We need a benchtop three-axis robot that lays hot melt glue on flat parts: shoe pieces, leather panels, cases, small wooden parts. The buyers are workshops that run it themselves for two shifts and pay for their own repairs. A worn valve or a dead power supply has to be their own job, with parts they can buy. They want a mid-priced machine, and we expect to build 200 a year.

It needs 400 mm of travel across, 600 front to back and 100 vertically, at 600 mm/s in the flat and 350 mm/s vertically. It should return to a point within 0.1 mm. Work and fixture weigh up to 10 kg, and the head end must carry 3 kg. Usual parts are up to 280 x 330 mm, and the operator must be able to load each one in the same place without measuring. Everything except the hose and the leads tied to it has to stay within 1,000 mm wide, 1,500 mm deep and 700 mm high, moving parts included, and weigh no more than 80 kg. Shops are dusty and glue drips. An emergency stop must shut off the glue and must not let the head drop. The bought teaching pendant needs a place to rest.

The melter is separate and already chosen. Its heated hose is 36 mm thick with a 9/16-18 UNF swivel, and delivers glue at up to 195 °C and 80 bar. It also supplies and regulates 230 V for the head, with earth and Pt100 leads. Air is 4 to 6 bar in 6 mm tube. The robot runs on 220 V, or 110 V for some customers, at 350 W. We have machining, sheet metal, welding, painting and assembly here, and regular suppliers for castings, mouldings, extrusions, plating, heat treatment, circuit boards and motion parts.

---

**What the glue job asks for**

The hose is the awkward load: thick, hot and stiff. The less it moves, the better. The moving masses I design for are estimates:
- Front to back: 9 kg of table and saddle plus 10 kg of work, 19 kg.
- Across: about 9 kg with 3 kg at the head.
- Vertical: 6 kg, which is 59 N.

At 600 mm/s the loaded table holds 0.5 x 19 x 0.6² = 3.4 J, which its end stops must absorb; a run onto them at full speed is to be tested.

**Which parts should move**

| Choice | Taken | Rejected, and why |
|---|---|---|
| Front-to-back axis | Moving table under a fixed bridge | Moving bridge: shorter, but it drags the hose through 600 mm and needs guides on both sides of the work |
| Drive | Toothed belt, 60 mm a turn | 10 mm lead screw: 600 mm/s needs 3,600 rpm, against 600 rpm here |
| Vertical holding | Belt and power-off brake | 5 mm lead screw: 350 mm/s needs 4,200 rpm |
| Base | Welded tube frame in a sheet shell | Casting: pattern cost over only 200 a year |

A 600 mm table with 600 mm of travel sweeps 1,200 mm, which the depth limit allows.

**One drive, used three times**

Each axis has a NEMA 23 stepper, a 20-tooth 3 mm pulley, a 15 mm belt and an idler on two 686 bearings. The buyer stocks one kind of pulley, idler and belt; the vertical motor differs by its brake. At 0.8 N m the thrust is 0.8 x 2π / 0.060 = 84 N.
- Table: 84 / 19 = 4.4 m/s² before friction.
- Cross slide: 84 / 9 = 9.3 m/s².
- Vertical: 84 - 59 = 25 N is left for acceleration, friction and the hose's pull. The 1.5 N m brake holds 157 N against 59 N.

At 6,400 microsteps a turn, one step is 60 / 6,400 = 0.009 mm. The belts are set to 45 N a run. When a slide near its motor is driven away from it, the short run already goes slack at about 50 N. Acceleration there must stay below that, 50 / 19 = 2.6 m/s² for the loaded table, although the motor can give 168 N at low speed.

The table runs on two 15 mm rails, the other axes on 12 mm rails. All rails lie against milled shoulders. Rubber buffers stand beyond the soft limits.

**Keeping the bridge still**

The beam is an aluminium extrusion with a 110 x 8 mm upright web. Under 90 N at mid-span the web alone sags 90 x 580³ / (48 x 69,000 x 887,000) = 0.006 mm. The beam's twist under the head, which hangs 182 mm ahead of it, comes on top and must still be worked out.

The columns matter more than this sag, because they are plates that bend sideways. At 84 N of thrust each takes 42 N over 286 mm of free height. With both ends held, a 15 mm plate moves 0.04 mm and a 10 mm plate 0.15 mm. I take 15 mm. Each column bolts to a faced pad on the frame through a steel packer, so the thin shell is not in the joint.

**A table that stays level and clean**

The table is 400 x 600 x 10 mm and overhangs its supports by 172 mm at each end. With 100 N spread along an end edge, the overhang bends 0.07 mm; 8 mm plate would bend 0.14 mm.

M4 holes on a 90 x 92 mm grid take four corner locators, which form a 320 x 368 mm nest. They are 3 mm high, with countersunk screws, so the nozzle clears them by 1 mm at its lowest. Locators of 12 mm would keep it out of a 5 mm strip beside them on thin work, and paths would have to lift over them. A raised strip covers the belt and rails, and the saddle passes round it.

**Shutting off glue at 80 bar**

The valve sits directly above the nozzle, so little glue is left to drool. A 15 mm piston lifts a 2 mm needle by 1 mm.
- Air at 4 bar gives 69 N. Full opening needs 54 N for the spring and about 9 N for seal drag.
- Glue pushes the open needle up with 8 N/mm² x 3.2 mm² = 26 N. The hot spring gives 49 N there and 41 N as the needle shuts, against 26 + 9 = 35 N with the drag, so it shuts without air.

A 100 W cartridge heats an aluminium block. Block and valve body are under 0.2 kg each, so 175 K needs at most 49 kJ, about 8 minutes before losses. The valve body comes off with two M4 screws. A slit bracket releases the whole head, with its rod, by one screw. Steel posts through a PTFE barrier carry the clamp load, and the solenoid stands 84 mm above the block, away from the heat.

**Making 200 a year**

This volume suits programmed cutting and stock sections. Only the two extrusions need a die.

| Pieces | Material | Process and what it asks |
|---|---|---|
| Frame tubes and pads | Mild steel S235 | Sawn and welded; pads faced afterwards |
| Shell, panels, most covers | Steel DC01, 1.2 and 1.5 mm | Laser cut, bent, powder coated; clinch nuts for threads |
| Deck, fascia | Aluminium 5052-H32, 1.5 and 3 mm | Laser cut flat |
| Tray, supply plate, packers, flags, clamps | Galvanised DX51D | Laser cut; tray bent |
| Table bed and beam | Aluminium 6063-T6 | Extruded, then rail seats milled |
| Columns, table, saddle, carriages, brackets | Aluminium 6061-T6 | Milled from plate |
| Heated block | Aluminium 6061-T6 | Milled, cross-drilled, nickel plated |
| Valve body and cap | Stainless 303 | Milled and bored |
| Needle and nozzle | Stainless 420 | Turned and hardened; needle ground, nozzle seat lapped by hand |
| Piston, gland, gland nut | Brass C360 | Turned |
| Locators | Phenolic laminate | Milled |
| Heat barrier | PTFE | Milled |

Bought parts include motors, guides, belts, drivers, contactor, buttons, solenoid, seals and the 350 W supply. Three drivers at 3 A and a 2 A control circuit draw 11 A x 24 V = 264 W.

**Stopping safely, and getting the cables out**

The stop button drops a contactor that cuts the drivers, brake, solenoid and melter pump permit. The brake then holds the head and the needle shuts.

Two harnesses rise behind the left column to a terminal strip behind the beam. A drag chain in a trough leads on to the vertical unit. The hose arches over that unit. The solenoid's lead and the head's bond wire have slack loops in its hood for the vertical travel.

**Assembly and repair**

The frame goes into the shell, then the walls, electrics tray and table drive, and on that the table. The bridge is lowered on with its left column, and the right column follows. After the harnesses are plugged in, the deck slides in from the front. The vertical unit, head and covers come last.

For repairs, the deck's screws and the front panel's top screws come out first. The harnesses are swung out of the deck's notch into the gap in the side wall. The deck then lifts 2 mm and slides out forwards under the table. The table is moved forwards to reach the supply's rear screw and back to reach the front one. The supply then comes up and forwards on its own plate.

**Check against the brief**

The model that follows lacks the guard, second brake, heat shield and carrier board asked for below; all must be worked out and drawn before its release.

- Travel 400 x 600 x 100 mm: met.
- Speeds: 600 and 350 rpm at the motors; to be tested under load.
- Return within 0.1 mm: to be tested, with a homing before each return, as every loading will bring one. There are no encoders, so a lost step stays until the next homing.
- 10 kg on the table and 3 kg at the head: the brake suffices, with 157 N against 59 N. Thrust isn't shown until the hose's pull is measured; if the 25 N left upwards don't cover it together with friction and acceleration, the vertical motor must be stronger. A 10 kg load on one table corner is to be tested.
- Parts of 280 x 330 mm, loaded without measuring: met; the travel covers such a part against the front locators, and the nozzle clears them at its lowest.
- Width: met without the guard, 857 mm over the pendant holder.
- Depth: met without the guard, about 1,296 mm with the table on its rear buffers.
- Height: met without the guard, 629 mm over the hood and about 645 mm with the solenoid's lead. The guard must keep within all three limits with its door open, leave the hose free to move and let the deck slide out; this is still to be drawn.
- Mass 80 kg: a sum of the pieces comes to about 68 kg; to be weighed. Of the 12 kg left, a guard 0.65 x 1.3 m in plan and 0.5 m high takes 2.8 m² x 2.4 kg/m² = 6.7 kg in 2 mm polycarbonate alone. That leaves about 5 kg for the guard's frame and lock, the second brake and the heat shield; these are to be weighed too. The deck is therefore aluminium, at 2.0 kg; a steel one of 5.9 kg would leave little more than 1 kg.
- Glue at 195 °C and 80 bar, air at 4 bar: the forces balance. Beside its widest glue bore the block bears 8 x 13.8 / (22 - 13.8) = 13 MPa, and 6061-T6 that hot yields at about 100 MPa. Leakage is to be tested, and so is the spring's force after long heat. The incoming air line is a 6 x 4 mm PTFE tube, which bears the heat. It is packed with the machine and tied along the hose with the leads at installation, so that it can't catch on the moving head; it isn't drawn.
- Stop shuts off glue and holds the head: missed for the head, because the brake holds through the belt, so a broken belt lets the head fall. Contactor, spring and brake provide the rest, which is to be tested on each machine. A second power-off brake, switched with the first, must hold the slide itself without the belt; the vertical unit is full and must grow for it, and its size and added weight are to be worked out.
- 350 W at 220 or 110 V: met; at about 85% efficiency the 24 V load takes 264 / 0.85 = 311 W. The bought supply takes either voltage, once its switch is set.
- Two shifts, dust and drips: covers and block wipers are provided, and the fan blows in through a filter mat on the rear panel, where the buyer can change it from outside. Air drawn in through the open floor slots would carry dust onto the drivers, so the slots only let it out. Seal and belt life are to be tested, and so is the cooling with the mat in place.
- Repair by the buyer: met for supply, valve seals and drives. Nozzle and needle are a matched pair, because the seat is lapped by hand and leak tested with its needle. They are sold as one spare, the needle already in its piston.
- Pendant rest: a holder with a 111 x 86 mm window stands at the left column; its fit is to be tested with the pendant.
- Mid-price: not costed; parts and hours must be added up before release, guard, second brake and heat shield included.

Trade-offs, which I accept where no change is named:
- The nozzle misses the rear 72 mm and left 19 mm of the table, and the last 2 mm at the rear of the full nest.
- It stops 4 mm above the table, so thin leather needs a carrier board. None is in the model yet; one must be drawn to fit the nest.
- The locators are only 3 mm high, so a carrier board must be thinner still for them to stop the work on it.
- The table and cross slide have no brakes and coast after a stop, a hazard that stays open until the guard is drawn.
- Keeping hands from the moving table: missed; each installation needs its own risk assessment. Fixed screens and a front door, locked until table and cross slide stand still, must keep hands out; the open door must hold off two contactors in series, each checked before a restart, which costs a homing after each loading.
- The head is bare and stays at up to 195 °C while the door is open: it needs a heat shield, still to be designed.

design.py (build123d, millimetres) builds the pieces and their assembly, and ends with product, the parts list, where each made piece names the folder of its shop programs. Part 1 of 4:

FILE: design.py
"""Benchtop three-axis hot melt dispensing robot, 400 x 600 x 100 mm of travel."""

import math
from collections import namedtuple
from functools import cache

from build123d import *


UP, DOWN, RIGHT, LEFT, BACK, FRONT = (0, 0, 1), (0, 0, -1), (1, 0, 0), (-1, 0, 0), (0, 1, 0), (0, -1, 0)
BOTH = (-1, 1)

# ---------------------------------------------------------------- standards
PITCH = {3: 0.5, 4: 0.7, 5: 0.8, 6: 1.0, 8: 1.25}
CLEAR = {3: 3.4, 4: 4.5, 5: 5.5, 6: 6.6, 8: 9.0}
COUNTERBORE = {3: 6.5, 4: 8.0, 5: 10.0}
COUNTERSINK = {4: 8.96}  # mouth of the 90 degree cone
CLINCH = {3: (4.2, 6.3, 1.5), 4: (5.4, 7.9, 2.0)}  # hole, body, height
STANDOFF = {3: 4.2, 4: 7.1}
UNF_3_8, UNF_9_16 = (9.525, 1.058), (14.29, 1.411)  # nozzle and hose union: diameter, pitch
THIN, THICK = 1.2, 1.5  # sheet; the inner bend radius is one thickness
SEAM, CORNER_GAP = 0.3, 0.5
EDGE_BREAK, SHORT_EDGE = 0.25, 30  # covers too large to tumble have their cut edges broken before they are coated

# ---------------------------------------------------------------- base
BASE_HALF, BASE_REAR, FOOT_H, DECK_Z = 300, 1010, 20, 170
FLOOR_Z, RIM_Z, RIM_W = FOOT_H + THIN, DECK_Z - THICK, 22
SHELL_HALF, DECK_LIFT = BASE_HALF - CORNER_GAP, 2  # the shell stands clear of the columns; the deck lifts over the front panel
PANEL_SEAM, NOSE_Y, NOSE_Z, NOSE_RETURN = 17, -104, 61, 24
SLOPE = math.degrees(math.atan2(DECK_Z - NOSE_Z, -NOSE_Y))
PANEL_FACE = Location((0, 0, DECK_Z), (SLOPE, 0, 0))
STOP_AT, START_AT, BUTTON_HOLE = (-175, -71), (-36, -71), 22.3  # IEC 60947-5-1, 22 mm
BULKHEAD_Y, WALL_FLANGE, BUTTON_LEAD_Z = 36, 34, 80
PANEL_SCREWS = [(145 * k, 9) for k in range(-2, 3)]
DECK_ROW = (-268, -100, 100, 268)
DECK_FRONT_SCREWS = [(x, 25) for x in DECK_ROW]
DECK_SIDE_SCREWS = [(s * 290, y) for s in BOTH for y in (368, 702)]
DECK_REAR_SCREWS = [(x, BASE_REAR - 10) for x in DECK_ROW]
FLOOR_ROW = (-200, 0, 200)
NOSE_SCREWS, BULKHEAD_SCREWS, REAR_SCREWS = ([(x, y) for x in FLOOR_ROW] for y in (NOSE_Y + 14, 18, BASE_REAR - 10))
NOTCH_AT, NOTCH_W, GROMMET_HOLE = (-284, 746), 12, 22
WALL_GAP_YS, WALL_GAP_H = (741, 762), 10  # takes the harnesses while the deck slides
FAN_X, FAN_PITCH, INLET_X, INLET_PITCH, SOCKET_XS, PORT_Z = -150, 71.5, 200, 40, (-70, 90), 95
EARTH_AT, REAR_EARTH_AT = (230, 930), (255, BASE_REAR, PORT_Z + 15)

# Welded frame of steel tube
TUBE_W, TUBE_WALL, LONG_H, CROSS_H = 30, 1.5, 40, 60
LONG_FROM, LONG_L, FOOT_YS = 40, 940, (70, 950)
COLUMN_PAD_T, COLUMN_PAD_W, COLUMN_PAD_ZS = 10, 80, (35, 145)
PACKER, PACKER_Z = (3, COLUMN_PAD_W, 80), 105  # reaches through the shell, so that column and pad bear metal on metal
FRAME_HALF = BASE_HALF - PACKER[0] - COLUMN_PAD_T
LONG_X, CROSS_Z, CROSS_YS = FRAME_HALF - TUBE_W / 2, FLOOR_Z + LONG_H, (150, 690, 880)
BED_Z = 135
BED_PAD = (116, 20, BED_Z - CROSS_Z - CROSS_H)
BED_DOWEL, BED_DOWEL_YS = (5, 14), CROSS_YS[::2]
FEET = [(s * LONG_X, y) for s in BOTH for y in FOOT_YS]

# Electrics on their tray
TRAY_HALF, TRAY_YS, TRAY_Z = 240, (190, 650), FOOT_H + 10
TRAY_TOP = TRAY_Z + THIN
TRAY_POSTS = [(x, y) for x in (-120, 95) for y in (205, 480, 635)]
SUPPLY_AT, RELAY_AT, BOARD_AT, CONTROL_FUSE_AT = (170, 510), (195, 350), (150, 258), (110, 365)
SUPPLY_PLATE, SUPPLY_EAR = (80, 246, THIN), 115
DRIVERS_AT = [(-190, y) for y in (270, 410, 550)]
STRIPS_AT, STRIP_PITCH = [(10, 420), (-30, 580)], 5
POWER_WAYS = {"drive rail": 4, "0 V": 8, "control": 5, "+24 V": 3}  # strip 1; the ways of a group are bridged
BRIDGE_WAYS = {"earth": 2, "Z motor": 4, "X motor": 4, "brake": 2, "valve": 2, "Z home": 3, "X home": 3}  # strips 2 and 3: a way for each core
STRIP_WAYS = sum(BRIDGE_WAYS.values())
STRIP_HOLES = (STRIP_WAYS + 3) * STRIP_PITCH
BOARD, BOARD_Z = (130, 90, 1.6), TRAY_Z + 10
POUR_INSET, STITCH_PITCH = 1, 7  # the board's ground pours and the vias that tie them
BOARD_HOLES = [(x, s * 40) for x in (-60, 0, 60) for s in BOTH]
BOARD_PLUGS = {"power": (42, 38), "brake": (24, 38), "valve": (12, 38), "X home": (-16, 38), "Z home": (-30, 38), "Y home": (-44, 38), "Y drive": (-58, -21),
               "X drive": (-58, 0), "Z drive": (-58, 21), "start": (-38, -38), "melter": (-26, -38), "stop": (-14, -38), "pendant": (30, -38)}
SUPPLY_SCREWS = [(SUPPLY_AT[0] + a * 25, SUPPLY_AT[1] + b * 75) for a in BOTH for b in BOTH]
UNIT_SCREWS = ([(x, y + s * 56) for x, y in DRIVERS_AT for s in BOTH] + [(RELAY_AT[0] + s * 30, RELAY_AT[1]) for s in BOTH]
               + [(x + s * STRIP_HOLES / 2, y) for x, y in STRIPS_AT for s in BOTH] + [(CONTROL_FUSE_AT[0] + s * 22, CONTROL_FUSE_AT[1]) for s in BOTH])
SUPPLY_PLATE_SCREWS = [(SUPPLY_AT[0], SUPPLY_AT[1] + s * SUPPLY_EAR) for s in BOTH]
BOARD_POSTS = [(BOARD_AT[0] + x, BOARD_AT[1] + y) for x, y in BOARD_HOLES]
UNIT_FOOT = 4

# ---------------------------------------------------------------- table
TABLE, TABLE_Y, TABLE_Z = (400, 600, 10), 430, 200
TABLE_CORNER = 1
GRID_X, GRID_Y = 90, 92
TABLE_GRID = [(GRID_X * i, GRID_Y * j) for i in range(-2, 3) for j in range(-3, 4)]
CHEEK_X, TABLE_SCREW_YS, CHEEK_SCREW_YS = 68, (-120, -60, 60, 120), (-78, 0, 78)
SADDLE, SADDLE_Y, CHEEK = (276, 150, 10), TABLE_Y - 50, (256, 14, 17)
LOCATOR_MARGIN, LOCATOR_WIDE, LOCATOR_NARROW, LOCATOR_T = 10, 56, 30, 3  # the nozzle's lowest place is 4 over the table
LOCATOR_RELIEF = 4.5  # frees the inner corner for square work
LOCATOR_ROWS = (-2 * GRID_Y, 3 * GRID_Y)
STRIP_HALF, STRIP_YS, STRIP_Z, STRIP_BEVEL, STRIP_LIP = 58, (55, 1005), 196, 10, 10
STRIP_SCREW_X, STRIP_SCREW_Z = 35, 177
END_BLOCK = (96, 12, 40)

# ---------------------------------------------------------------- bridge
BRIDGE_Y, BRIDGE_HALF, BRIDGE_TOP, BRIDGE_UNDER, BEAM_Z = 690, 50, 555, 429, 486
COLUMN_T, COLUMN_HALF, COLUMN_COVER_W, CAP_W, CAP_Z = 15, BRIDGE_HALF - THIN, 25, 26, 411
COLUMN_SCREW_ZS, CAP_SCREW_ZS, COLUMN_BEVEL = (215, 396), (425, 515), 6
COLUMN_BOLTS = [(s * 28, PACKER_Z + t * 28) for s in BOTH for t in BOTH]
COLUMN_DOWEL, COLUMN_DOWELS = (6, 24), [(s * 30, PACKER_Z) for s in BOTH]
END_PLATE_T = 10
BEAM_HALF, COVER_SCREW_X = BASE_HALF - END_PLATE_T, BASE_HALF - END_PLATE_T / 2
BEAM_BOLTS = [(s * v, w) for s in BOTH for v, w in ((36, 10), (47, -38))]  # across the beam and ahead of its web
BEAM_DOWEL, BEAM_DOWELS = (5, 32), [(s * 50, 3) for s in BOTH]
FASCIA_T, FASCIA_ZS, FASCIA_SCREW_ZS, TOP_LIP, TOP_SCREW_YS = 3, (450, 523), (458, 515), 12, (-39, 6)
TROUGH_REAR, TROUGH_SCREW_YS, TROUGH_HOLE = 112, (-30, 20), (-280, 64)
HARNESS_D, HARNESS_TIE_XS, HARNESS_TIE_W = 8, (-170, -80), 18.2
BRIDGE_STRIP_AT, BRIDGE_EARTH_AT = (140, 90), (45, 62)
JUNCTION_HALF, JUNCTION_TOP = 70, 500
CHAIN_Y, CHAIN_W, CHAIN_H, CHAIN_R, CHAIN_END_L, CHAIN_WALL = 778, 28, 24, 38, 32, 3
CHAIN_START, CHAIN_LOOP, CHAIN_END, CHAIN_SCREWS = 10, -120, 70, (6, 16)  # both runs keep some length at both ends of X
CHAIN_Z = BRIDGE_UNDER + THIN + CHAIN_H / 2
HOLDER_AT, HOLDER, HOLDER_T, HOLDER_FLANGE, HOLDER_EAR = (-337, 660, 381), (194, 143), 2.5, 36, (10, 90)
HOLDER_WINDOW, HOLDER_WINDOW_AT, HOLDER_SCREWS = (111, 86), (-87.5, 71), [(4, 9), (4, 22)]
HOLDER_BAR, HOLDER_BAR_Z, HOLDER_BOLT_ZS = (24, 20, 68), 341, (351, 376)

# ---------------------------------------------------------------- Z unit
Z_X = 65
Z_FRONT, Z_BACK, Z_SPLIT, Z_REAR = 545, 595, 636, 709
Z_HALF, Z_BOTTOM, Z_TOP, HOOD_BOTTOM = 42, 437, 627, 559
Z_RELIEF = 3  # in the cover's lower edge, where the head bracket comes up when Z overruns onto its buffer
CARRIAGE, CARRIAGE_NOTCH = (90, 102, 8), (8, 36)  # the left buffer meets the notch
SPACER, SPACER_ZS, SPACER_BOLT_X, SPACER_SCREW_Y = (2 * Z_HALF, 49, 10), (443, 531), 10, 25
SPACER_DOWEL, SPACER_DOWEL_X, SPACER_DOWEL_IN = (4, 14), 27, 8  # two in the carriage and one in the Z plate
Z_PLATE_HALF, Z_PLATE_FROM, HOOD_SCREW_X = 35, 376, 30.5
SLIDE_ZS, SLIDE_STEP, SLIDE_HALF, SLIDE_NECK, SLIDE_T = (377, 562), 485, 41, 35, 7
HOOD_MOUTH, HOOD_MOUTH_AT = (46, 28), (14, 680)
HOOD_PORT, HOOD_PORT_AT = (15, 44), (31, 594)  # leads from the drag chain
STRAP, STRAP_Z, STRAP_SCREW = (32, 12, 3), 569, 9  # joins hood and cover
ARM_T, ARM_SCREW_XS, ARM_SCREW_Z = 2.5, (-19, -3), 565
BRACKET, BRACKET_Z = (50, 14, 66), 370
BRACKET_SCREWS = [(-14, 12), (14, 12), (-14, 34), (14, 54)]

# ---------------------------------------------------------------- belt drive, the same on all three axes
# In an axis's own frame x runs toward the motor, y across and z along the motor shaft from the motor's face.
MOTOR_W, MOTOR_L, MOTOR_HOLES, MOTOR_PILOT, SHAFT_D, SHAFT_L = 56.4, 76, 47.14, 38.1, 8, 30  # NEMA 23
ROTOR_D, BRAKE_D, BRAKE_L, TENSION = 28, 44, 35, 3
WEB, BELT_Z, CARRY_Z = 8, 24, 38
TEETH, BELT_PITCH, BELT_W, BELT_T, PULLEY_R, FLANGE_R, WHEEL_W = 20, 3, 15, 1.2, 9.17, 11, 19  # HTD 3M
WHEEL_Z, HUB_L = BELT_Z - WHEEL_W / 2, 8
BEARING_BORE, BEARING_RING, BEARING_D, BEARING_W = 6, 8.2, 13, 5  # 686
ANCHOR, CLAMP_T = (30, 28, 8.5), 3
CLAMP_SCREWS = [(a * 11, b * 10) for a in BOTH for b in BOTH]
ANCHOR_SCREWS = [(s * 5, PULLEY_R - ANCHOR[2] / 2) for s in BOTH]
BUFFER_D, BUFFER_L, BUFFER_STUD, BUFFER_POST_L = 15, 20, 8, 50
Y_BUFFER_X, Y_BUFFER_Z, X_BUFFERS = 10, CARRY_Z + SADDLE[2] / 2, [(0, 41), (-16, 41)]  # X: left and right, across the beam and ahead of its web
RING_H, RING_SEAT, RING_OFF = 18, 12, 23
SENSOR_OFF, SENSOR_HOLES, SENSOR_LIFT, FORK_OFF, SENSOR_LEAD_OFF = 36, 7, 12, 45, 41

Rail = namedtuple("Rail", "w h pitch screw sink top block_w block_l gap holes tap")
HGR15T = Rail(15, 15, 60, 4, 5.5, 28, 34, 61.4, 4.3, (26, 26), (5, 8))  # tapped M5 x 8 from below; the heads sink into the bed
MGN12 = Rail(12, 8, 25, 3, 4.5, 13, 27, 34.7, 3, (15, 20), None)
Stage = namedtuple("Stage", "frame motor idler ends anchor rail gauge rail_mid rail_l carriage blocks")
Y_BLOCKS_AT = TABLE_Y - 75  # the table's front edge stops 30 behind the stop button
Y_AXIS = Stage(Plane((0, 0, BED_Z), BACK, UP).location, 960, 110, (205, 805), Y_BLOCKS_AT, HGR15T, 30, 505, 850, Y_BLOCKS_AT, 80)
X_AXIS = Stage(Plane((0, BRIDGE_Y, BEAM_Z), RIGHT, FRONT).location, 256, -258, (-217, 183), Z_X + 13, MGN12, 36, -29, 520, Z_X, 27)  # set left, as the nozzle is set right
Z_AXIS = Stage(Plane((Z_X, Z_BACK, 0), UP, FRONT).location, 594, 387, (430, 530), 530, MGN12, 27.5, 472.5, 185, 524.5, 18)  # brings the nozzle down to 4 over the table
STAGES = {"Y": Y_AXIS, "X": X_AXIS, "Z": Z_AXIS}
SHOULDER = 1.5  # the edge that each rail is pushed against
RAIL_CLEAR = 6  # round the Y rails' M5 screws: the far ones, 780 apart, may stray by 1 from each other
BED_HALF, BED_WALL, BED_SCREW_X = 57, 4, 47
BED_YS = (STRIP_YS[0] + THICK, STRIP_YS[1] - THICK)
END_BLOCK_YS, END_BLOCK_SCREW_X = (BED_YS[0] + END_BLOCK[1] / 2, BED_YS[1] - END_BLOCK[1] / 2), 29

# ---------------------------------------------------------------- glue head
# Its frame has its origin on the needle's axis, at the underside of block and module.
HEAD_AT, HEAD_W = (114, 508, 336), 22
BLOCK_XS, BLOCK_H, BLOCK_BEVEL = (-67, -HEAD_W / 2), 60, (21, 10)
MODULE_H, MODULE_CAP_T, MODULE_SCREWS, CAP_SCREWS = 53, 4, [(s * 7, 24) for s in BOTH], [(s * 8.2, -s * 8.2) for s in BOTH]
GLUE_Z, OPEN_Z, SHUT_Z = 13, 37.5, 47.5  # ports between block and module
CYLINDER_D, CYLINDER_Z, PISTON_ZS, STEM_D, LIFT = 15, 36, (38.5, 42.5), 2, 1
RELIEF_D, RELIEF_Z = 16.2, 45.5  # the piston's ring passes the upper port without touching
PISTON_H, NEEDLE_SEAT = 6.5, 5
GLAND_D, GLAND_L, GLAND_NUT_D, GLAND_NUT_L, GLUE_CHAMBER = 6.5, 5, 9, 8, (7, 17)
GLAND_NUT_Z = CYLINDER_Z - GLAND_NUT_L
GLAND_Z = GLAND_NUT_Z - GLAND_L
STEM_SEAL_D, STEM_SEAL_L, STEM_POCKET, THIN_SEAL_DEPTH = 5, 2.4, 3.1, 0.8
NOZZLE_TIP, SEAT_Z, NOZZLE_BORE, NOZZLE_DEPTH, SEAT_MOUTH, ORIFICE = -22, -17, 6.2, 22.7, 1.7, 0.5
INLET_Z, HOSE_X, HOSE_D, CUFF_ZS = 31, -122, 36, (66, 144)
FILTER_X, WIRE_ROOM_D, WIRE_DEPTH = -23, 16, 12
HEATER_AT, PT100_AT, HEAD_EARTH_AT, FUSE_AT = (2.5, 8.5), (-2, 16.5), (5.5, 16.5), (-5.5, 7)
HEATER, PT100, FUSE, KEEPER_X = (6, 25), (4, 20), (6.5, 19), -42  # bores; the fuse's takes its sleeve and its far lead, folded back
LID, LID_SCREWS, LEAD_Z = (3, HEAD_W, 22), [(7.5, 3.8), (-7.8, 19)], 11.5
SLEEVE_D = 16
SLEEVE_OFF = (HOSE_D + SLEEVE_D) / 2
TIE = Plane((-89, 0, 329), (-5, 0, 3), (3, 1, 5))  # where the ties bind the sleeve of leads to the hose
HEAD_PLUG, HEAD_PLUG_L, LEAD_D = Plane((-194, 0, 176), z_dir=(40, 5, 83)), 95, 8
LEAD_GLAND_L, FERRULE_L = 12, 7  # the conduit is crimped into the gland and clamped in the plug
PIPE_X, TUBE_X, SOLENOID_Z = -35, -22, 144
PIPE_SOCKET, PIPE_SPIGOT_L, PIPE_NECK = 7, 10, 6.4
ROD_X, ROD_Z, ROD_D, CLAMP_W, CLAMP_ZS, CLAMP_BOLT = -54, 88, 12, 26, (68, 102), 8.5
NECK_D, NECK_L, ROD_COLLAR, ROD_FLAT = 10, HEAD_W + 0.4, 2.8, 3.5  # the jaws sit between two shoulders, on a flat
POST_D, POST_L = 7, 18  # carry the jaw screws' pull past the heat barrier
PINCH_X, PINCH_SINK, PINCH_SLIT = -19.5, 4.5, 1.5
BRACKET_Y = Z_BACK - CARRY_Z - SLIDE_T - BRACKET[1]
NECK_FROM = BRACKET_Y - HEAD_AT[1] - NECK_L / 2
ROD_L = NECK_FROM + NECK_L + ROD_COLLAR


# ================================================================ features
Drilling = namedtuple("Drilling", "kind at way d depth through pitch")


def drilled(points, way, d, depth, through=True):
    return [Drilling("drill", p, way, d, depth, through, 0) for p in points]


def tapped(points, way, d, depth, through=False, pitch=None):
    return [Drilling("tap", p, way, d, depth, through, pitch or PITCH[d]) for p in points]


def reamed(points, way, d, depth, through=False):
    return [Drilling("ream", p, way, d, depth, through, 0) for p in points]


def sunk(points, way, d, depth, kind="sink"):
    """Flat-bottomed holes; the kinds "bore" (bored) and "fit" (reamed out) are fits."""
    return [Drilling(kind, p, way, d, depth, False, 0) for p in points]


def seated(points, way, d, depth):
    """Small flat-bottomed fits; the reamer stops short of the floor."""
    return sunk(points, way, d - 0.2, depth) + sunk(points, way, d, depth - 0.5, "fit")


def led_in(points, way, d):
    """A cone of 30 degrees a side, d across at the mouth of a bore."""
    return [Drilling("lead", p, way, d, d / 2 / math.tan(math.radians(30)), False, 0) for p in points]


def counterbored(points, way, screw, depth, sink):
    return drilled(points, way, CLEAR[screw], depth) + sunk(points, way, COUNTERBORE[screw], sink)


def countersunk(points, way, screw, depth):
    """Holes that take a countersunk head flush."""
    mouth = COUNTERSINK[screw]
    return drilled(points, way, CLEAR[screw], depth) + [Drilling("lead", p, way, mouth, mouth / 2, False, 0) for p in points]


def pilot(hole):
    """Diameter and depth of the drill that goes first."""
    if hole.kind == "tap":
        return round(hole.d - hole.pitch + 0.001, 1), hole.depth + (0 if hole.through else 3 * hole.pitch)
    return hole.d - 0.2 * (hole.kind == "ream"), hole.depth


@cache
def hole_form(hole):
    d, depth = pilot(hole)
    point = 0 if hole.through or hole.kind in ("sink", "bore", "fit", "lead") else d / 2 / math.tan(math.radians(59))
    step = [(d / 2, hole.depth), (d / 2, depth)] if depth > hole.depth else []
    with BuildPart(mode=Mode.PRIVATE) as form:
        turn([(0, 0), (hole.d / 2, 0), *[(hole.d / 2, hole.depth)] * (hole.kind != "lead"), *step, (0, depth + point)])
    return form.part


def drill(holes):
    """Cuts the listed holes in the part that is being built."""
    add([Plane(h.at, z_dir=h.way).location * hole_form(h._replace(at=None, way=None)) for h in holes], mode=Mode.SUBTRACT)


def outline(points, plane=Plane.XY, radii=None):
    """A sketch of a polygon; radii rounds the corners that it names by their place in the list."""
    with BuildSketch(plane, mode=Mode.PRIVATE) as sketch:
        area = sum(a[0] * b[1] - a[1] * b[0] for a, b in zip(points, [*points[1:], points[0]]))
        Polygon(*(points if area > 0 else points[::-1]), align=None)
        for k, radius in (radii or {}).items():
            fillet(sketch.vertices().sort_by_distance((*points[k], 0))[0], radius)
    return sketch.sketch


def turn(profile, mode=Mode.ADD):
    """Revolves (radius, z) points about Z."""
    revolve(outline(profile, Plane.XZ), Axis.Z, mode=mode)


def block(xs, ys, zs, mode=Mode.ADD):
    with Locations((sum(xs) / 2, sum(ys) / 2, sum(zs) / 2)):
        Box(abs(xs[1] - xs[0]), abs(ys[1] - ys[0]), abs(zs[1] - zs[0]), mode=mode)


def slab(size):
    """A plate centred on Z, standing on z = 0."""
    Box(*size, align=(Align.CENTER, Align.CENTER, Align.MIN))


def pin(at, way, d, length, mode=Mode.ADD):
    with Locations(Plane(at, z_dir=way)):
        Cylinder(d / 2, length, align=(Align.CENTER, Align.CENTER, Align.MIN), mode=mode)


def hexagon(at, way, flats, length, mode=Mode.ADD):
    with BuildSketch(Plane(at, z_dir=way), mode=Mode.PRIVATE) as sketch:
        RegularPolygon(flats / 2, 6, major_radius=False)
    extrude(sketch.sketch, length, mode=mode)


def window(plane, centres, size, radius, depth):
    """Cuts rounded windows to both sides of a plane; a radius of half the width gives slots."""
    with BuildSketch(plane, mode=Mode.PRIVATE) as sketch:
        with Locations(*centres):
            if 2 * radius < min(size):
                RectangleRounded(*size, radius)
            else:
                SlotOverall(max(size), min(size), rotation=0 if size[0] > size[1] else 90)
    extrude(sketch.sketch, depth, both=True, mode=Mode.SUBTRACT)


def fold(points, t, along, span):
    """Bent sheet that runs along X, Y or Z over span. The metal lies left of the line through the points."""
    ways = [(Vector(b) - Vector(a)).normalized() for a, b in zip(points, points[1:])]
    inner, radii = [], {}
    for k, p in enumerate(points):
        a, b = ways[max(k - 1, 0)], ways[min(k, len(ways) - 1)]
        q = Vector(p) + Vector(-a.Y - b.Y, a.X + b.X) * (t / (1 + a.dot(b)))
        inner.append((q.X, q.Y))
        if 0 < k < len(ways):
            radii[k], radii[2 * len(points) - 1 - k] = (2 * t, t) if a.cross(b).Z > 0 else (t, 2 * t)
    plane = {"X": Plane.YZ.offset(span[0]), "Y": Plane.XZ.offset(-span[1]), "Z": Plane.XY.offset(span[0])}[along]
    extrude(outline([*points, *inner[::-1]], plane, radii), span[1] - span[0], dir=plane.z_dir)


def break_edges(cover, t, size):
    """Chamfers a sheet's cut edges on both faces. Round holes stay square for their nuts; the break on short edges is not drawn"""
    across = lambda edge: abs(edge.length - t) < 0.001
    cut = [face for face in cover.faces() if SHORT_EDGE < face.area / t < face.outer_wire().length / 2 and any(map(across, face.edges()))]
    if size:
        chamfer([edge for face in cut for edge in face.edges() if not across(edge) and not edge.is_closed], size)


def about(half, middle=0):
    return middle - half, middle + half


def level(points, z):
    return [(x, y, z) for x, y in points]


def mirrored(half):
    """A symmetric section from the points of its right half."""
    return [*half, *[(-a, b) for a, b in half[::-1]]]


def rail_stations(stage):
    count = int((stage.rail_l - 20) // stage.rail.pitch) + 1
    return [(k - (count - 1) / 2) * stage.rail.pitch for k in range(count)]


def rail_screws(stage):
    return [(stage.rail_mid + x, s * stage.gauge) for s in BOTH for x in rail_stations(stage)]


def seat_z(stage):
    return CARRY_Z - stage.rail.top


def block_centres(stage):
    return [(a * stage.blocks, s * stage.gauge) for s in BOTH for a in BOTH]


def corners(length, width, centre=(0, 0)):
    return [(centre[0] + a * length / 2, centre[1] + b * width / 2) for a in BOTH for b in BOTH]


def block_screws(stage):
    return [p for centre in block_centres(stage) for p in corners(*stage.rail.holes, centre)]


def anchor_screws(stage):
    return [(stage.anchor - stage.carriage + x, y) for x, y in ANCHOR_SCREWS]


def sensor_screws(stage):
    return [(stage.ends[1] + SENSOR_OFF, s * SENSOR_HOLES / 2) for s in BOTH]


def rail_threads(stage):
    return tapped([(x, 0, 0) for x in rail_stations(stage)], UP, *stage.rail.tap)


def rail_holes(stage):
    """The bed's holes: counterbored from below under a tapped rail, else tapped."""
    rail, seat, under = stage.rail, seat_z(stage), level(rail_screws(stage), 0)
    if rail.tap:
        return drilled(under, UP, RAIL_CLEAR, seat) + sunk(under, UP, COUNTERBORE[rail.tap[0]], rail.sink)
    return tapped(level(rail_screws(stage), seat), DOWN, rail.screw, 7.5)


def drive_holes(stage, lead_hole=True):
    """The holes of an axis's bed: rails, idler, home switch and its lead."""
    return (rail_holes(stage) + tapped([(stage.idler, 0, 0)], UP, 6, WEB, True)
            + tapped(level(sensor_screws(stage), 0), UP, 3, WEB, True) + drilled([(stage.ends[1] + SENSOR_LEAD_OFF, 0, 0)] * lead_hole, UP, 6, WEB))


def motor_slots(stage):
    """The motor's pilot and screws slide in these to tighten the belt, to 45 N a run."""
    for centres, d in (([(stage.motor, 0)], MOTOR_PILOT + 0.1), (corners(MOTOR_HOLES, MOTOR_HOLES, (stage.motor, 0)), CLEAR[4])):
        window(Plane.XY.offset(WEB / 2), centres, (d + TENSION, d), d / 2, WEB / 2)


# ================================================================ frame
LONG_TUBE_HOLES = drilled([(0, y - LONG_FROM, -LONG_H / 2) for y in FOOT_YS], UP, 11, TUBE_WALL)
BED_PAD_HOLES = tapped([(s * BED_SCREW_X, 0, BED_PAD[2]) for s in BOTH], DOWN, 6, BED_PAD[2], True) + reamed([(0, 0, BED_PAD[2])], DOWN, BED_DOWEL[0], BED_DOWEL[1] / 2 + 1)
COLUMN_PAD_HOLES = (tapped([(COLUMN_PAD_T, y, z) for y, z in COLUMN_BOLTS], LEFT, 8, COLUMN_PAD_T, True)
                    + reamed([(COLUMN_PAD_T, y, z) for y, z in COLUMN_DOWELS], LEFT, COLUMN_DOWEL[0], COLUMN_PAD_T, True))


def box_tube(plane, height, length):
    with BuildPart() as tube:
        with BuildSketch(plane):
            RectangleRounded(TUBE_W, height, 2 * TUBE_WALL)
            RectangleRounded(TUBE_W - 2 * TUBE_WALL, height - 2 * TUBE_WALL, TUBE_WALL, mode=Mode.SUBTRACT)
        extrude(amount=length)
    return tube.part


def make_long_tube():
    with BuildPart() as tube:
        add(box_tube(Plane.XZ.offset(-LONG_L), LONG_H, LONG_L))
        drill(LONG_TUBE_HOLES)
    return tube.part


def make_cross_tube():
    return box_tube(Plane.YZ.offset(-FRAME_HALF), CROSS_H, 2 * FRAME_HALF)


def drilled_plate(size, holes):
    with BuildPart() as plate:
        slab(size)
        drill(holes)
    return plate.part


def make_bed_pad():
    return drilled_plate(BED_PAD, BED_PAD_HOLES)


def make_column_pad():
    with BuildPart() as pad:
        block((0, COLUMN_PAD_T), about(COLUMN_PAD_W / 2), COLUMN_PAD_ZS)
        drill(COLUMN_PAD_HOLES)
    return pad.part


def make_column_packer():
    t, wide, high = PACKER
    with BuildPart() as packer:
        block((0, t), about(wide / 2), about(high / 2, PACKER_Z))
        fillet(packer.edges().filter_by(Axis.X), 3)
        for points, d in ((COLUMN_BOLTS, CLEAR[8]), (COLUMN_DOWELS, COLUMN_DOWEL[0] + 0.4)):
            drill(drilled([(t, y, z) for y, z in points], LEFT, d, t))
    return packer.part


# ================================================================ base shell
def make_base_shell(edge_break=EDGE_BREAK):
    rim = BASE_HALF - RIM_W
    drop = (THICK + 0.2) / math.cos(math.radians(SLOPE))
    with BuildPart() as shell:
        fold([(-rim, RIM_Z), (-SHELL_HALF, RIM_Z), (-SHELL_HALF, FOOT_H), (SHELL_HALF, FOOT_H), (SHELL_HALF, RIM_Z), (rim, RIM_Z)], THIN, "Y", (NOSE_Y + 2 * THICK, BASE_REAR))
        extrude(outline([(NOSE_Y, NOSE_Z - drop), (0, DECK_Z - drop), (0, DECK_Z), (NOSE_Y, DECK_Z)], Plane.YZ), BASE_HALF, both=True, mode=Mode.SUBTRACT)
        block(about(BASE_HALF), (NOSE_Y, 2), (RIM_Z - 2 * THIN, DECK_Z), Mode.SUBTRACT)
        block((-BASE_HALF, -rim), about(16, NOTCH_AT[1]), (RIM_Z - 2 * THIN, DECK_Z), Mode.SUBTRACT)
        window(Plane.YZ.offset(-SHELL_HALF), [(sum(WALL_GAP_YS) / 2, RIM_Z)], (WALL_GAP_YS[1] - WALL_GAP_YS[0], 2 * WALL_GAP_H), 4, 2 * THIN)
        window(Plane.YZ, [(BRIDGE_Y, PACKER_Z)], (PACKER[1] + 3, PACKER[2] + 3), 3, BASE_HALF)
        window(Plane.XY.offset(FOOT_H), [(20 * k, 90) for k in range(-8, 9)], (5, 60), 2.5, 2 * THIN)  # air outlet
        drill(drilled(level([*DECK_SIDE_SCREWS, *PANEL_SCREWS[::4]], RIM_Z), DOWN, CLINCH[4][0], THIN)
              + drilled(level(BULKHEAD_SCREWS + REAR_SCREWS, FOOT_H), UP, CLEAR[4], THIN)
              + drilled(level(NOSE_SCREWS, FOOT_H), UP, CLINCH[4][0], THIN) + drilled(level(TRAY_POSTS, FOOT_H), UP, STANDOFF[4], THIN)
              + drilled(level(FEET, FOOT_H), UP, 16, THIN) + drilled(level([EARTH_AT], FOOT_H), UP, 4, THIN))
        break_edges(shell, THIN, edge_break)
    return shell.part


def make_front_panel(edge_break=EDGE_BREAK):
    under = FOOT_H - THICK
    with BuildPart() as panel:
        fold([(PANEL_SEAM, DECK_Z), (0, DECK_Z), (NOSE_Y, NOSE_Z), (NOSE_Y, under), (NOSE_Y + NOSE_RETURN, under)], THICK, "X", about(BASE_HALF))
        with BuildSketch(Plane(PANEL_FACE)):
            with Locations(STOP_AT, START_AT):
                Circle(BUTTON_HOLE / 2)
        extrude(amount=2 * THICK, both=True, mode=Mode.SUBTRACT)
        drill(drilled(level(PANEL_SCREWS, DECK_Z), DOWN, CLEAR[4], THICK) + drilled(level(NOSE_SCREWS, under), UP, CLEAR[4], THICK))
        break_edges(panel, THICK, edge_break)
    return panel.part


def cross_wall(y, flange, top_nuts, floor_nuts):
    """A wall across the base, with flanges toward the front under the deck and on the floor."""
    fold([(y - flange, FLOOR_Z), (y, FLOOR_Z), (y, RIM_Z), (y - flange, RIM_Z)], THIN, "X", about(BASE_HALF - RIM_W - 0.5))
    drill(drilled(level(top_nuts, RIM_Z), DOWN, CLINCH[4][0], THIN) + drilled(level(floor_nuts, FLOOR_Z), UP, CLINCH[4][0], THIN))


def make_bulkhead():
    with BuildPart() as wall:
        cross_wall(BULKHEAD_Y, WALL_FLANGE, PANEL_SCREWS[1:4] + DECK_FRONT_SCREWS, BULKHEAD_SCREWS)
        drill(drilled([(x, BULKHEAD_Y, BUTTON_LEAD_Z) for x in (STOP_AT[0], START_AT[0])], FRONT, GROMMET_HOLE, THIN))
    return wall.part


def make_rear_panel(edge_break=EDGE_BREAK):
    face = Plane.XZ.offset(-BASE_REAR)
    with BuildPart() as wall:
        cross_wall(BASE_REAR, RIM_W, DECK_REAR_SCREWS, REAR_SCREWS)
        break_edges(wall, THIN, edge_break)
        with BuildPart() as ears:
            block(about(SHELL_HALF - THIN - SEAM), (BASE_REAR - THIN, BASE_REAR), (FLOOR_Z + 3 * THIN, RIM_Z - 3 * THIN))
            break_edges(ears, THIN, edge_break)
        block(about(BED_HALF + 2), (BASE_REAR - RIM_W, BASE_REAR), (RIM_Z - 2 * THIN, RIM_Z), Mode.SUBTRACT)
        window(face, [(INLET_X, PORT_Z)], (28, 48), 1, 2 * THIN)
        for row, length in enumerate((74, 72, 66, 56, 36)):
            window(face, list({(FAN_X, PORT_Z + s * 8 * row) for s in BOTH}), (length, 5), 2.5, 2 * THIN)
        drill(drilled([(x, BASE_REAR, z) for x, z in corners(FAN_PITCH, FAN_PITCH, (FAN_X, PORT_Z))], FRONT, CLEAR[4], THIN)
              + drilled([(x, BASE_REAR, PORT_Z) for x in about(INLET_PITCH / 2, INLET_X)], FRONT, CLINCH[3][0], THIN)
              + drilled([(x, BASE_REAR, PORT_Z) for x in SOCKET_XS], FRONT, 16.2, THIN) + drilled([REAR_EARTH_AT], FRONT, 4, THIN))
        break_edges(wall, THIN, edge_break)
    return wall.part


def make_deck(edge_break=EDGE_BREAK):
    """Its slot is open to the rear and its notch to the edge. With the harnesses swung out into the gap in the wall,
    it lifts over the front panel, slides out under the table, and bares the electrics."""
    with BuildPart() as deck:
        block(about(BASE_HALF - CORNER_GAP), (PANEL_SEAM + SEAM, BASE_REAR), (0, THICK))
        window(Plane.XY, [(0, BASE_REAR)], (END_BLOCK[0] + 4, 2 * (BASE_REAR - BED_YS[0] + 1)), 1, 2 * THICK)
        window(Plane.XY, [(-BASE_HALF, NOTCH_AT[1])], (2 * (BASE_HALF + NOTCH_AT[0]) + NOTCH_W, NOTCH_W), NOTCH_W / 2, 2 * THICK)
        drill(drilled(level(DECK_FRONT_SCREWS + DECK_SIDE_SCREWS + DECK_REAR_SCREWS, 0), UP, CLEAR[4], THICK))
        break_edges(deck, THICK, edge_break)
    return deck.part


def make_electrics_tray():
    with BuildPart() as tray:
        fold([(TRAY_YS[0], 12), (TRAY_YS[0], 0), (TRAY_YS[1], 0), (TRAY_YS[1], 12)], THIN, "X", about(TRAY_HALF))
        drill(drilled(level(TRAY_POSTS, 0), UP, CLEAR[4], THIN) + drilled(level(UNIT_SCREWS + SUPPLY_PLATE_SCREWS, 0), UP, CLINCH[4][0], THIN)
              + drilled(level(BOARD_POSTS, 0), UP, STANDOFF[3], THIN) + drilled(level(SUPPLY_SCREWS, 0), UP, 10, THIN))
    return tray.part


def make_supply_plate():  # the power supply lifts out on it, after two screws from above
    with BuildPart() as plate:
        slab(SUPPLY_PLATE)
        fillet(plate.edges().filter_by(Axis.Z), 3)
        drill(drilled([(x - SUPPLY_AT[0], y - SUPPLY_AT[1], 0) for x, y in SUPPLY_SCREWS + SUPPLY_PLATE_SCREWS], UP, CLEAR[4], THIN))
    return plate.part


def make_motion_board():
    return drilled_plate(BOARD, drilled(level(BOARD_HOLES, 0), UP, 3.2, BOARD[2]))


# ================================================================ belt drive
IDLER_BORE, IDLER_FIT = 11.5, BEARING_D - 0.012  # N7
IDLER_RIM = [(FLANGE_R, 0), (FLANGE_R, 1), (PULLEY_R, 1), (PULLEY_R, WHEEL_W - 1), (FLANGE_R, WHEEL_W - 1), (FLANGE_R, WHEEL_W)]
IDLER_SEAT = [(IDLER_FIT / 2 + 0.3, 0), (IDLER_FIT / 2, 0.3), (IDLER_FIT / 2, BEARING_W), (IDLER_BORE / 2, BEARING_W)]
AXLE_FLATS, AXLE_COLLAR, CLIP_Z, AXLE_TOP = 10, (WEB, WEB + 5), WHEEL_Z + WHEEL_W + 0.2, 36
AXLE_R = (BEARING_BORE - 0.01) / 2  # g6: the inner rings stand still, and slide on
AXLE_PROFILE = [(2.3, 0), (3, 0.7), (3, WEB), (6, WEB), (6, AXLE_COLLAR[1]), (3.9, AXLE_COLLAR[1]), (3.9, WHEEL_Z), (AXLE_R, WHEEL_Z), (AXLE_R, AXLE_TOP - 0.5), (2.5, AXLE_TOP)]
AXLE_GROOVES = [(4.6, WEB - 1.8, WEB), (5, CLIP_Z, CLIP_Z + 0.75)]  # thread relief; DIN 6799 size 5
ANCHOR_TEETH, TOOTH_D, TOOTH_H = [BELT_PITCH * k for k in range(-4, 5)], 2, 1.2
ANCHOR_HOLES = (drilled(level(CLAMP_SCREWS, ANCHOR[2]), DOWN, CLEAR[3], ANCHOR[2])
                + tapped([(x, -ANCHOR[1] / 2, ANCHOR[2] / 2) for x, _ in ANCHOR_SCREWS], BACK, 4, 10))
BELT_CLAMP = (ANCHOR[0], ANCHOR[1] - 1, CLAMP_T)
BELT_CLAMP_HOLES = tapped(level(CLAMP_SCREWS, CLAMP_T), DOWN, 3, CLAMP_T, True)


def shaft(profile, grooves=()):
    """A solid of revolution from its outside, less square grooves (root diameter, from, to)."""
    turn([(0, profile[0][1]), *profile, (0, profile[-1][1])])
    for d, z0, z1 in grooves:
        turn([(d / 2, z0), (d, z0), (d, z1), (d / 2, z1)], Mode.SUBTRACT)


def spanner_flats(across, zs):
    for s in BOTH:
        block(about(across), (s * across / 2, s * across), zs, Mode.SUBTRACT)


def make_idler_axle():
    with BuildPart() as axle:
        shaft(AXLE_PROFILE, AXLE_GROOVES)
        spanner_flats(AXLE_FLATS, AXLE_COLLAR)
    return axle.part


def make_belt_anchor():
    """Its grooves take the teeth of both ends of the belt."""
    with BuildPart() as anchor:
        slab(ANCHOR)
        window(Plane.XZ, [(x, ANCHOR[2]) for x in ANCHOR_TEETH], (TOOTH_D, 2 * TOOTH_H), TOOTH_D / 2, ANCHOR[1])
        drill(ANCHOR_HOLES)
    return anchor.part


def make_belt_clamp():
    return drilled_plate(BELT_CLAMP, BELT_CLAMP_HOLES)


def make_home_flag():
    x, y, tip = ANCHOR[0] / 2, ANCHOR[1] / 2 - 0.5, FORK_OFF + 2
    with BuildPart() as flag:
        extrude(outline([(-x, -y), (tip, -y), (tip, -4), (x, -4), (x, y), (-x, y)], radii={k: 1 for k in range(6)}), THIN)
        drill(drilled(level(CLAMP_SCREWS, 0), UP, CLEAR[3], THIN))
    return flag.part


def rail_seats(stage, length):
    """Mills the rail seats, and leaves a shoulder outside each."""
    block(length, about(stage.gauge + stage.rail.w / 2), (seat_z(stage), seat_z(stage) + SHOULDER), Mode.SUBTRACT)


# ================================================================ Y axis
BED_RIB = seat_z(Y_AXIS) + SHOULDER
BED_H = RIM_Z - BED_Z - 0.5  # the deck slides over the walls
BED_SECTION = mirrored([(BED_HALF, 0), (BED_HALF, BED_H), (BED_HALF - BED_WALL, BED_H), (BED_HALF - BED_WALL, WEB), (41, WEB), (41, BED_RIB), (21, BED_RIB), (21, WEB)])
BED_RIBS = about(Y_AXIS.rail_l / 2, Y_AXIS.rail_mid)
BED_DOWEL_FIT, BED_DOWEL_PLAY = BED_DOWEL[0] + 0.03, 2  # the rear dowel places the bed; the front one only aims it, in a slot
Y_BED_HOLES = (drive_holes(Y_AXIS) + drilled([(y, s * BED_SCREW_X, 0) for y in CROSS_YS for s in BOTH], UP, CLEAR[6], WEB)
               + drilled([(y, s * END_BLOCK_SCREW_X, 0) for y in END_BLOCK_YS for s in BOTH], UP, CLEAR[5], WEB)
               + reamed([(BED_DOWEL_YS[1], 0, 0)], UP, BED_DOWEL_FIT, WEB, True))
END_BLOCK_HOLES = (tapped([(s * END_BLOCK_SCREW_X, 0, 0) for s in BOTH], UP, 5, 10)
                   + tapped([(s * STRIP_SCREW_X, -END_BLOCK[1] / 2, STRIP_SCREW_Z - BED_Z - WEB) for s in BOTH], BACK, 4, END_BLOCK[1], True)
                   + tapped([(s * Y_BUFFER_X, -END_BLOCK[1] / 2, Y_BUFFER_Z - WEB) for s in BOTH], BACK, 4, END_BLOCK[1], True))
SADDLE_HOLES = (counterbored([(y + Y_AXIS.carriage - SADDLE_Y, x, SADDLE[2]) for y, x in block_screws(Y_AXIS) + anchor_screws(Y_AXIS)], DOWN, 4, SADDLE[2], 4.5)
                + tapped([(y + TABLE_Y - SADDLE_Y, s * CHEEK_X, SADDLE[2]) for y in CHEEK_SCREW_YS for s in BOTH], DOWN, 5, SADDLE[2], True))
CHEEK_HOLES = (counterbored([(y, 0, CHEEK[2]) for y in CHEEK_SCREW_YS], DOWN, 5, CHEEK[2], 6)
               + tapped([(y, 0, CHEEK[2]) for y in TABLE_SCREW_YS], DOWN, 5, CHEEK[2], True))
TABLE_SCREWS = [(s * CHEEK_X, y) for s in BOTH for y in TABLE_SCREW_YS]
TABLE_HOLES = (tapped(level(TABLE_GRID, TABLE[2]), DOWN, 4, TABLE[2], True) + counterbored(level(TABLE_SCREWS, TABLE[2]), DOWN, 5, TABLE[2], 5.5)
               + led_in(level(TABLE_SCREWS, TABLE[2]), DOWN, COUNTERBORE[5] + 2 * EDGE_BREAK)
               + [h for z, way in ((TABLE[2], DOWN), (0, UP)) for h in led_in(level(TABLE_GRID, z), way, 4 + 2 * EDGE_BREAK)])


def make_y_bed():  # an extruded channel whose walls shut the drive off from the electrics
    with BuildPart() as bed:
        extrude(outline(BED_SECTION, Plane.YZ.offset(BED_YS[0])), BED_YS[1] - BED_YS[0])
        rail_seats(Y_AXIS, BED_YS)
        for end in zip(BED_YS, BED_RIBS):
            block(end, about(BED_SCREW_X), (WEB, BED_RIB), Mode.SUBTRACT)
        motor_slots(Y_AXIS)
        window(Plane.XY.offset(WEB / 2), [(BED_DOWEL_YS[0], 0)], (BED_DOWEL_FIT + BED_DOWEL_PLAY, BED_DOWEL_FIT), BED_DOWEL_FIT / 2, WEB / 2)
        drill(Y_BED_HOLES)
    return bed.part


def make_end_block():
    return drilled_plate(END_BLOCK, END_BLOCK_HOLES)


def make_y_strip(edge_break=EDGE_BREAK):
    (front, rear), knee, low = STRIP_YS, STRIP_Z - STRIP_BEVEL, DECK_Z + DECK_LIFT + SEAM
    flat = (front + STRIP_BEVEL + 2, rear - STRIP_BEVEL - 2)
    with BuildPart() as strip:
        fold([(rear, low), (rear, knee), (rear - STRIP_BEVEL, STRIP_Z), (front + STRIP_BEVEL, STRIP_Z), (front, knee), (front, low)], THICK, "X", about(STRIP_HALF - 2 * THICK))
        break_edges(strip, THICK, edge_break)
        with BuildPart() as lips:
            fold([(STRIP_HALF, STRIP_Z - STRIP_LIP), (STRIP_HALF, STRIP_Z), (-STRIP_HALF, STRIP_Z), (-STRIP_HALF, STRIP_Z - STRIP_LIP)], THICK, "Y", flat)
            break_edges(lips, THICK, edge_break)
        drill(drilled([(s * STRIP_SCREW_X, front, STRIP_SCREW_Z) for s in BOTH], BACK, CLEAR[4], rear - front))
        drill(drilled(level(corners(MOTOR_HOLES, MOTOR_HOLES, (0, Y_AXIS.motor)), STRIP_Z), DOWN, 8, THICK))  # a key reaches the motor's screws
    return strip.part


def make_saddle():
    return drilled_plate(SADDLE, SADDLE_HOLES)


def make_cheek():
    return drilled_plate(CHEEK, CHEEK_HOLES)


def make_table():
    with BuildPart() as table:
        slab(TABLE)
        fillet(table.edges().filter_by(Axis.Z), TABLE_CORNER)
        drill(TABLE_HOLES)
    return table.part


def locator_screws(hand):
    return [(hand * GRID_X, 0), (0, GRID_Y)]


def locator_holes(hand):
    return countersunk(level(locator_screws(hand), LOCATOR_T), DOWN, 4, LOCATOR_T)


def locator_outline(hand):
    """An L whose corner lies over a hole of the table's grid."""
    m = LOCATOR_MARGIN
    points = [(-m, -m), (GRID_X + m, -m), (GRID_X + m, LOCATOR_WIDE - m), (LOCATOR_NARROW - m, LOCATOR_WIDE - m), (LOCATOR_NARROW - m, GRID_Y + m), (-m, GRID_Y + m)]
    return [(hand * x, y) for x, y in points]


def locator_relief(hand):
    return drilled([(*locator_outline(hand)[3], LOCATOR_T)], DOWN, LOCATOR_RELIEF, LOCATOR_T)


def locator(hand):
    with BuildPart() as corner:
        extrude(outline(locator_outline(hand)), LOCATOR_T)
        drill(locator_holes(hand) + locator_relief(hand))
    return corner.part


def make_left_locator():
    return locator(1)


def make_right_locator():
    with BuildPart() as corner:
        add(locator(1))
        mirror(about=Plane.YZ, mode=Mode.REPLACE)
    return corner.part


# ================================================================ bridge; its pieces have y = 0 on the bridge's middle plane
BEAM_RIB = seat_z(X_AXIS) + SHOULDER
BEAM_SECTION = mirrored([(49, 0), (49, -30), (39, -30), (39, -46), (55, -46), (55, WEB), (45, WEB), (45, BEAM_RIB), (28, BEAM_RIB), (28, WEB)])
BEAM_HOLES = drive_holes(X_AXIS) + [h for s in BOTH for h in tapped([(s * BEAM_HALF, v, w) for v, w in BEAM_BOLTS], (-s, 0, 0), 8, 17)
                                    + reamed([(s * BEAM_HALF, v, w) for v, w in BEAM_DOWELS], (-s, 0, 0), 5, 10)]


def beam_joint(t):
    """Bolt and dowel holes through a plate at the beam's end."""
    return drilled([(t, -w, BEAM_Z + v) for v, w in BEAM_BOLTS], LEFT, CLEAR[8], t) + reamed([(t, -w, BEAM_Z + v) for v, w in BEAM_DOWELS], LEFT, 5.03, t, True)


HOLDER_BAR_Y = HOLDER_AT[1] + HOLDER_T + HOLDER_BAR[1] / 2 - BRIDGE_Y
COLUMN_HOLES = (beam_joint(COLUMN_T) + drilled([(COLUMN_T, y, z) for y, z in COLUMN_BOLTS], LEFT, CLEAR[8], COLUMN_T)
                + reamed([(COLUMN_T, y, z) for y, z in COLUMN_DOWELS], LEFT, COLUMN_DOWEL[0] + 0.03, COLUMN_T, True)
                + tapped([(COLUMN_T, HOLDER_BAR_Y, z) for z in HOLDER_BOLT_ZS], LEFT, 5, COLUMN_T, True)
                + tapped([(COLUMN_T / 2, -COLUMN_HALF, z) for z in COLUMN_SCREW_ZS], BACK, 4, 8)
                + tapped([(COLUMN_T / 2, COLUMN_HALF, z) for z in COLUMN_SCREW_ZS + CAP_SCREW_ZS], FRONT, 4, 8))
END_PLATE_ZS = (BRIDGE_UNDER + THIN, BRIDGE_TOP - THIN)

END_PLATE_HOLES = (beam_joint(END_PLATE_T) + tapped([(END_PLATE_T / 2, -COLUMN_HALF, z) for z in FASCIA_SCREW_ZS], BACK, 4, 8)
                   + tapped([(END_PLATE_T, -w, BEAM_Z + v) for v, w in X_BUFFERS], LEFT, 4, END_PLATE_T, True)
                   + tapped([(END_PLATE_T / 2, y, END_PLATE_ZS[1]) for y in TOP_SCREW_YS], DOWN, 4, 8)
                   + tapped([(END_PLATE_T / 2, y, END_PLATE_ZS[0]) for y in TROUGH_SCREW_YS], UP, 4, 8))
HOLDER_BAR_X = -BASE_HALF - COLUMN_T - HOLDER_BAR[0] / 2
HOLDER_BAR_HOLES = (counterbored([(-HOLDER_BAR[0] / 2, 0, z - HOLDER_BAR_Z) for z in HOLDER_BOLT_ZS], RIGHT, 5, HOLDER_BAR[0], 6)
                    + tapped([(HOLDER_AT[0] + x - HOLDER_BAR_X, -HOLDER_BAR[1] / 2, HOLDER_AT[2] + z - HOLDER_BAR_Z) for x, z in HOLDER_SCREWS], BACK, 4, 8))


def make_column():
    with BuildPart() as column:
        block((0, COLUMN_T), about(COLUMN_HALF), (FOOT_H, BRIDGE_TOP - THIN))
        drill(COLUMN_HOLES)
    return column.part


def make_end_plate():  # carries the three covers of the beam
    with BuildPart() as plate:
        block((0, END_PLATE_T), about(COLUMN_HALF), END_PLATE_ZS)
        fillet(plate.edges().filter_by(Axis.X), 2)
        drill(END_PLATE_HOLES)
    return plate.part


def make_beam():  # an extrusion
    with BuildPart() as beam:
        extrude(outline(BEAM_SECTION, Plane.YZ), BEAM_HALF, both=True)
        rail_seats(X_AXIS, about(BEAM_HALF))
        motor_slots(X_AXIS)
        drill(BEAM_HOLES)
    return beam.part


def column_channel(width, zs):
    front = [(0, -BRIDGE_HALF), (width - COLUMN_BEVEL, -BRIDGE_HALF), (width, COLUMN_BEVEL - BRIDGE_HALF)]
    fold([*front, *[(x, -y) for x, y in front[::-1]]], THIN, "Z", zs)


def make_right_column_cover(edge_break=EDGE_BREAK):  # the right column matches the left
    with BuildPart() as cover:
        column_channel(COLUMN_COVER_W, (FOOT_H, CAP_Z - SEAM))
        drill(drilled([(COLUMN_T / 2, -BRIDGE_HALF, z) for z in COLUMN_SCREW_ZS], BACK, CLEAR[4], 2 * BRIDGE_HALF))
        break_edges(cover, THIN, edge_break)
    return cover.part


def make_left_column_cover(edge_break=EDGE_BREAK):
    with BuildPart() as cover:
        add(make_right_column_cover(edge_break=0))
        block((COLUMN_T, CAP_W), about(HOLDER_BAR[1] / 2 + 0.5, -HOLDER_BAR_Y), (HOLDER_BAR_Z - 0.5, CAP_Z), Mode.SUBTRACT)
        break_edges(cover, THIN, edge_break)
    return cover.part


def make_right_cap():
    flat, neck, inside = CAP_W - 3 * THIN, BRIDGE_HALF - COLUMN_BEVEL - 3 * THIN, COLUMN_HALF - CORNER_GAP
    lid = [(0, -inside), (CAP_W - COLUMN_BEVEL - THIN, -inside), (flat, COLUMN_BEVEL - 2 * THIN - inside)]
    with BuildPart() as cap:
        column_channel(CAP_W, (CAP_Z, BRIDGE_TOP))
        block((flat, CAP_W), about(neck + THIN), (BRIDGE_TOP - 3 * THIN, BRIDGE_TOP), Mode.SUBTRACT)
        fold([(CAP_W, CAP_Z), (CAP_W, BRIDGE_TOP), (0, BRIDGE_TOP)], THIN, "Y", about(neck))
        extrude(outline([*lid, *[(x, -y) for x, y in lid[::-1]]], Plane.XY.offset(BRIDGE_TOP - THIN)), THIN)
        drill(drilled([(COLUMN_T / 2, BRIDGE_HALF, z) for z in CAP_SCREW_ZS], FRONT, CLEAR[4], THIN))
    return cap.part


def make_left_cap():
    with BuildPart() as cap:
        add(make_right_cap())
        mirror(about=Plane.YZ, mode=Mode.REPLACE)
    return cap.part


TOP_SCREWS = [(s * COVER_SCREW_X, y) for s in BOTH for y in TOP_SCREW_YS]
TROUGH_SCREWS = [(s * COVER_SCREW_X, y) for s in BOTH for y in TROUGH_SCREW_YS]
FASCIA_SCREWS = [(s * COVER_SCREW_X, -BRIDGE_HALF, z) for s in BOTH for z in FASCIA_SCREW_ZS]
BRIDGE_STRIP_SCREWS = [(x, BRIDGE_STRIP_AT[1]) for x in about(STRIP_HOLES / 2, BRIDGE_STRIP_AT[0])]
CHAIN_FOOT_SCREWS = [(CHAIN_START - x, CHAIN_Y - BRIDGE_Y) for x in CHAIN_SCREWS]
JUNCTION_SCREWS = [(x, TROUGH_REAR, BRIDGE_UNDER + 12) for x in about(JUNCTION_HALF - 25, BRIDGE_STRIP_AT[0])]


def make_top_cover(edge_break=EDGE_BREAK):
    with BuildPart() as cover:
        fold([(BRIDGE_HALF, BRIDGE_UNDER + 2), (BRIDGE_HALF, BRIDGE_TOP), (-BRIDGE_HALF, BRIDGE_TOP), (-BRIDGE_HALF, BRIDGE_TOP - TOP_LIP)], THIN, "X", about(BASE_HALF - SEAM))
        block((X_AXIS.motor - 48, X_AXIS.motor + 32), (0, BRIDGE_HALF), (BRIDGE_UNDER, BEAM_Z + 30), Mode.SUBTRACT)  # for the X motor and its leads
        drill(drilled(level(TOP_SCREWS, BRIDGE_TOP), DOWN, CLEAR[4], THIN))
        break_edges(cover, THIN, edge_break)
    return cover.part


def make_fascia(edge_break=EDGE_BREAK):
    """The fixed front cover between the two slots that the carriage reaches through."""
    (low, high), y = FASCIA_ZS, -BRIDGE_HALF
    with BuildPart() as cover:
        block(about(BASE_HALF - SEAM), (y + THIN - FASCIA_T, y + THIN), (low, high))
        fillet(cover.edges().filter_by(Axis.Y), 1)
        drill(drilled([(x, y + THIN, z) for x, _, z in FASCIA_SCREWS], FRONT, CLEAR[4], FASCIA_T))
        break_edges(cover, FASCIA_T, edge_break)
    return cover.part


def make_trough(edge_break=EDGE_BREAK):
    """Closes the beam from below, and runs on behind it to carry the drag chain."""
    with BuildPart() as trough:
        fold([(-BRIDGE_HALF, BRIDGE_UNDER + 7), (-BRIDGE_HALF, BRIDGE_UNDER), (TROUGH_REAR, BRIDGE_UNDER), (TROUGH_REAR, BRIDGE_UNDER + 20)], THIN, "X", about(BASE_HALF - SEAM))
        for points, d in ((TROUGH_SCREWS, CLEAR[4]), ([TROUGH_HOLE], GROMMET_HOLE), (BRIDGE_STRIP_SCREWS, CLINCH[4][0]), (CHAIN_FOOT_SCREWS, CLINCH[3][0]), ([BRIDGE_EARTH_AT], 4)):
            drill(drilled(level(points, BRIDGE_UNDER), UP, d, THIN))
        drill(drilled([(x, y, BRIDGE_UNDER) for x in HARNESS_TIE_XS for y in about(HARNESS_TIE_W / 2, TROUGH_HOLE[1])], UP, 4, THIN))
        drill(drilled(JUNCTION_SCREWS, FRONT, CLINCH[4][0], THIN))
        break_edges(trough, THIN, edge_break)
    return trough.part


def make_junction_cover():  # roofs the bridge's terminals
    with BuildPart() as cover:
        fold([(TROUGH_REAR + THIN, BRIDGE_UNDER + 4), (TROUGH_REAR + THIN, JUNCTION_TOP), (BRIDGE_HALF + 1, JUNCTION_TOP)], THIN, "X", about(JUNCTION_HALF, BRIDGE_STRIP_AT[0]))
        drill(drilled(JUNCTION_SCREWS, BACK, CLEAR[4], THIN))
    return cover.part
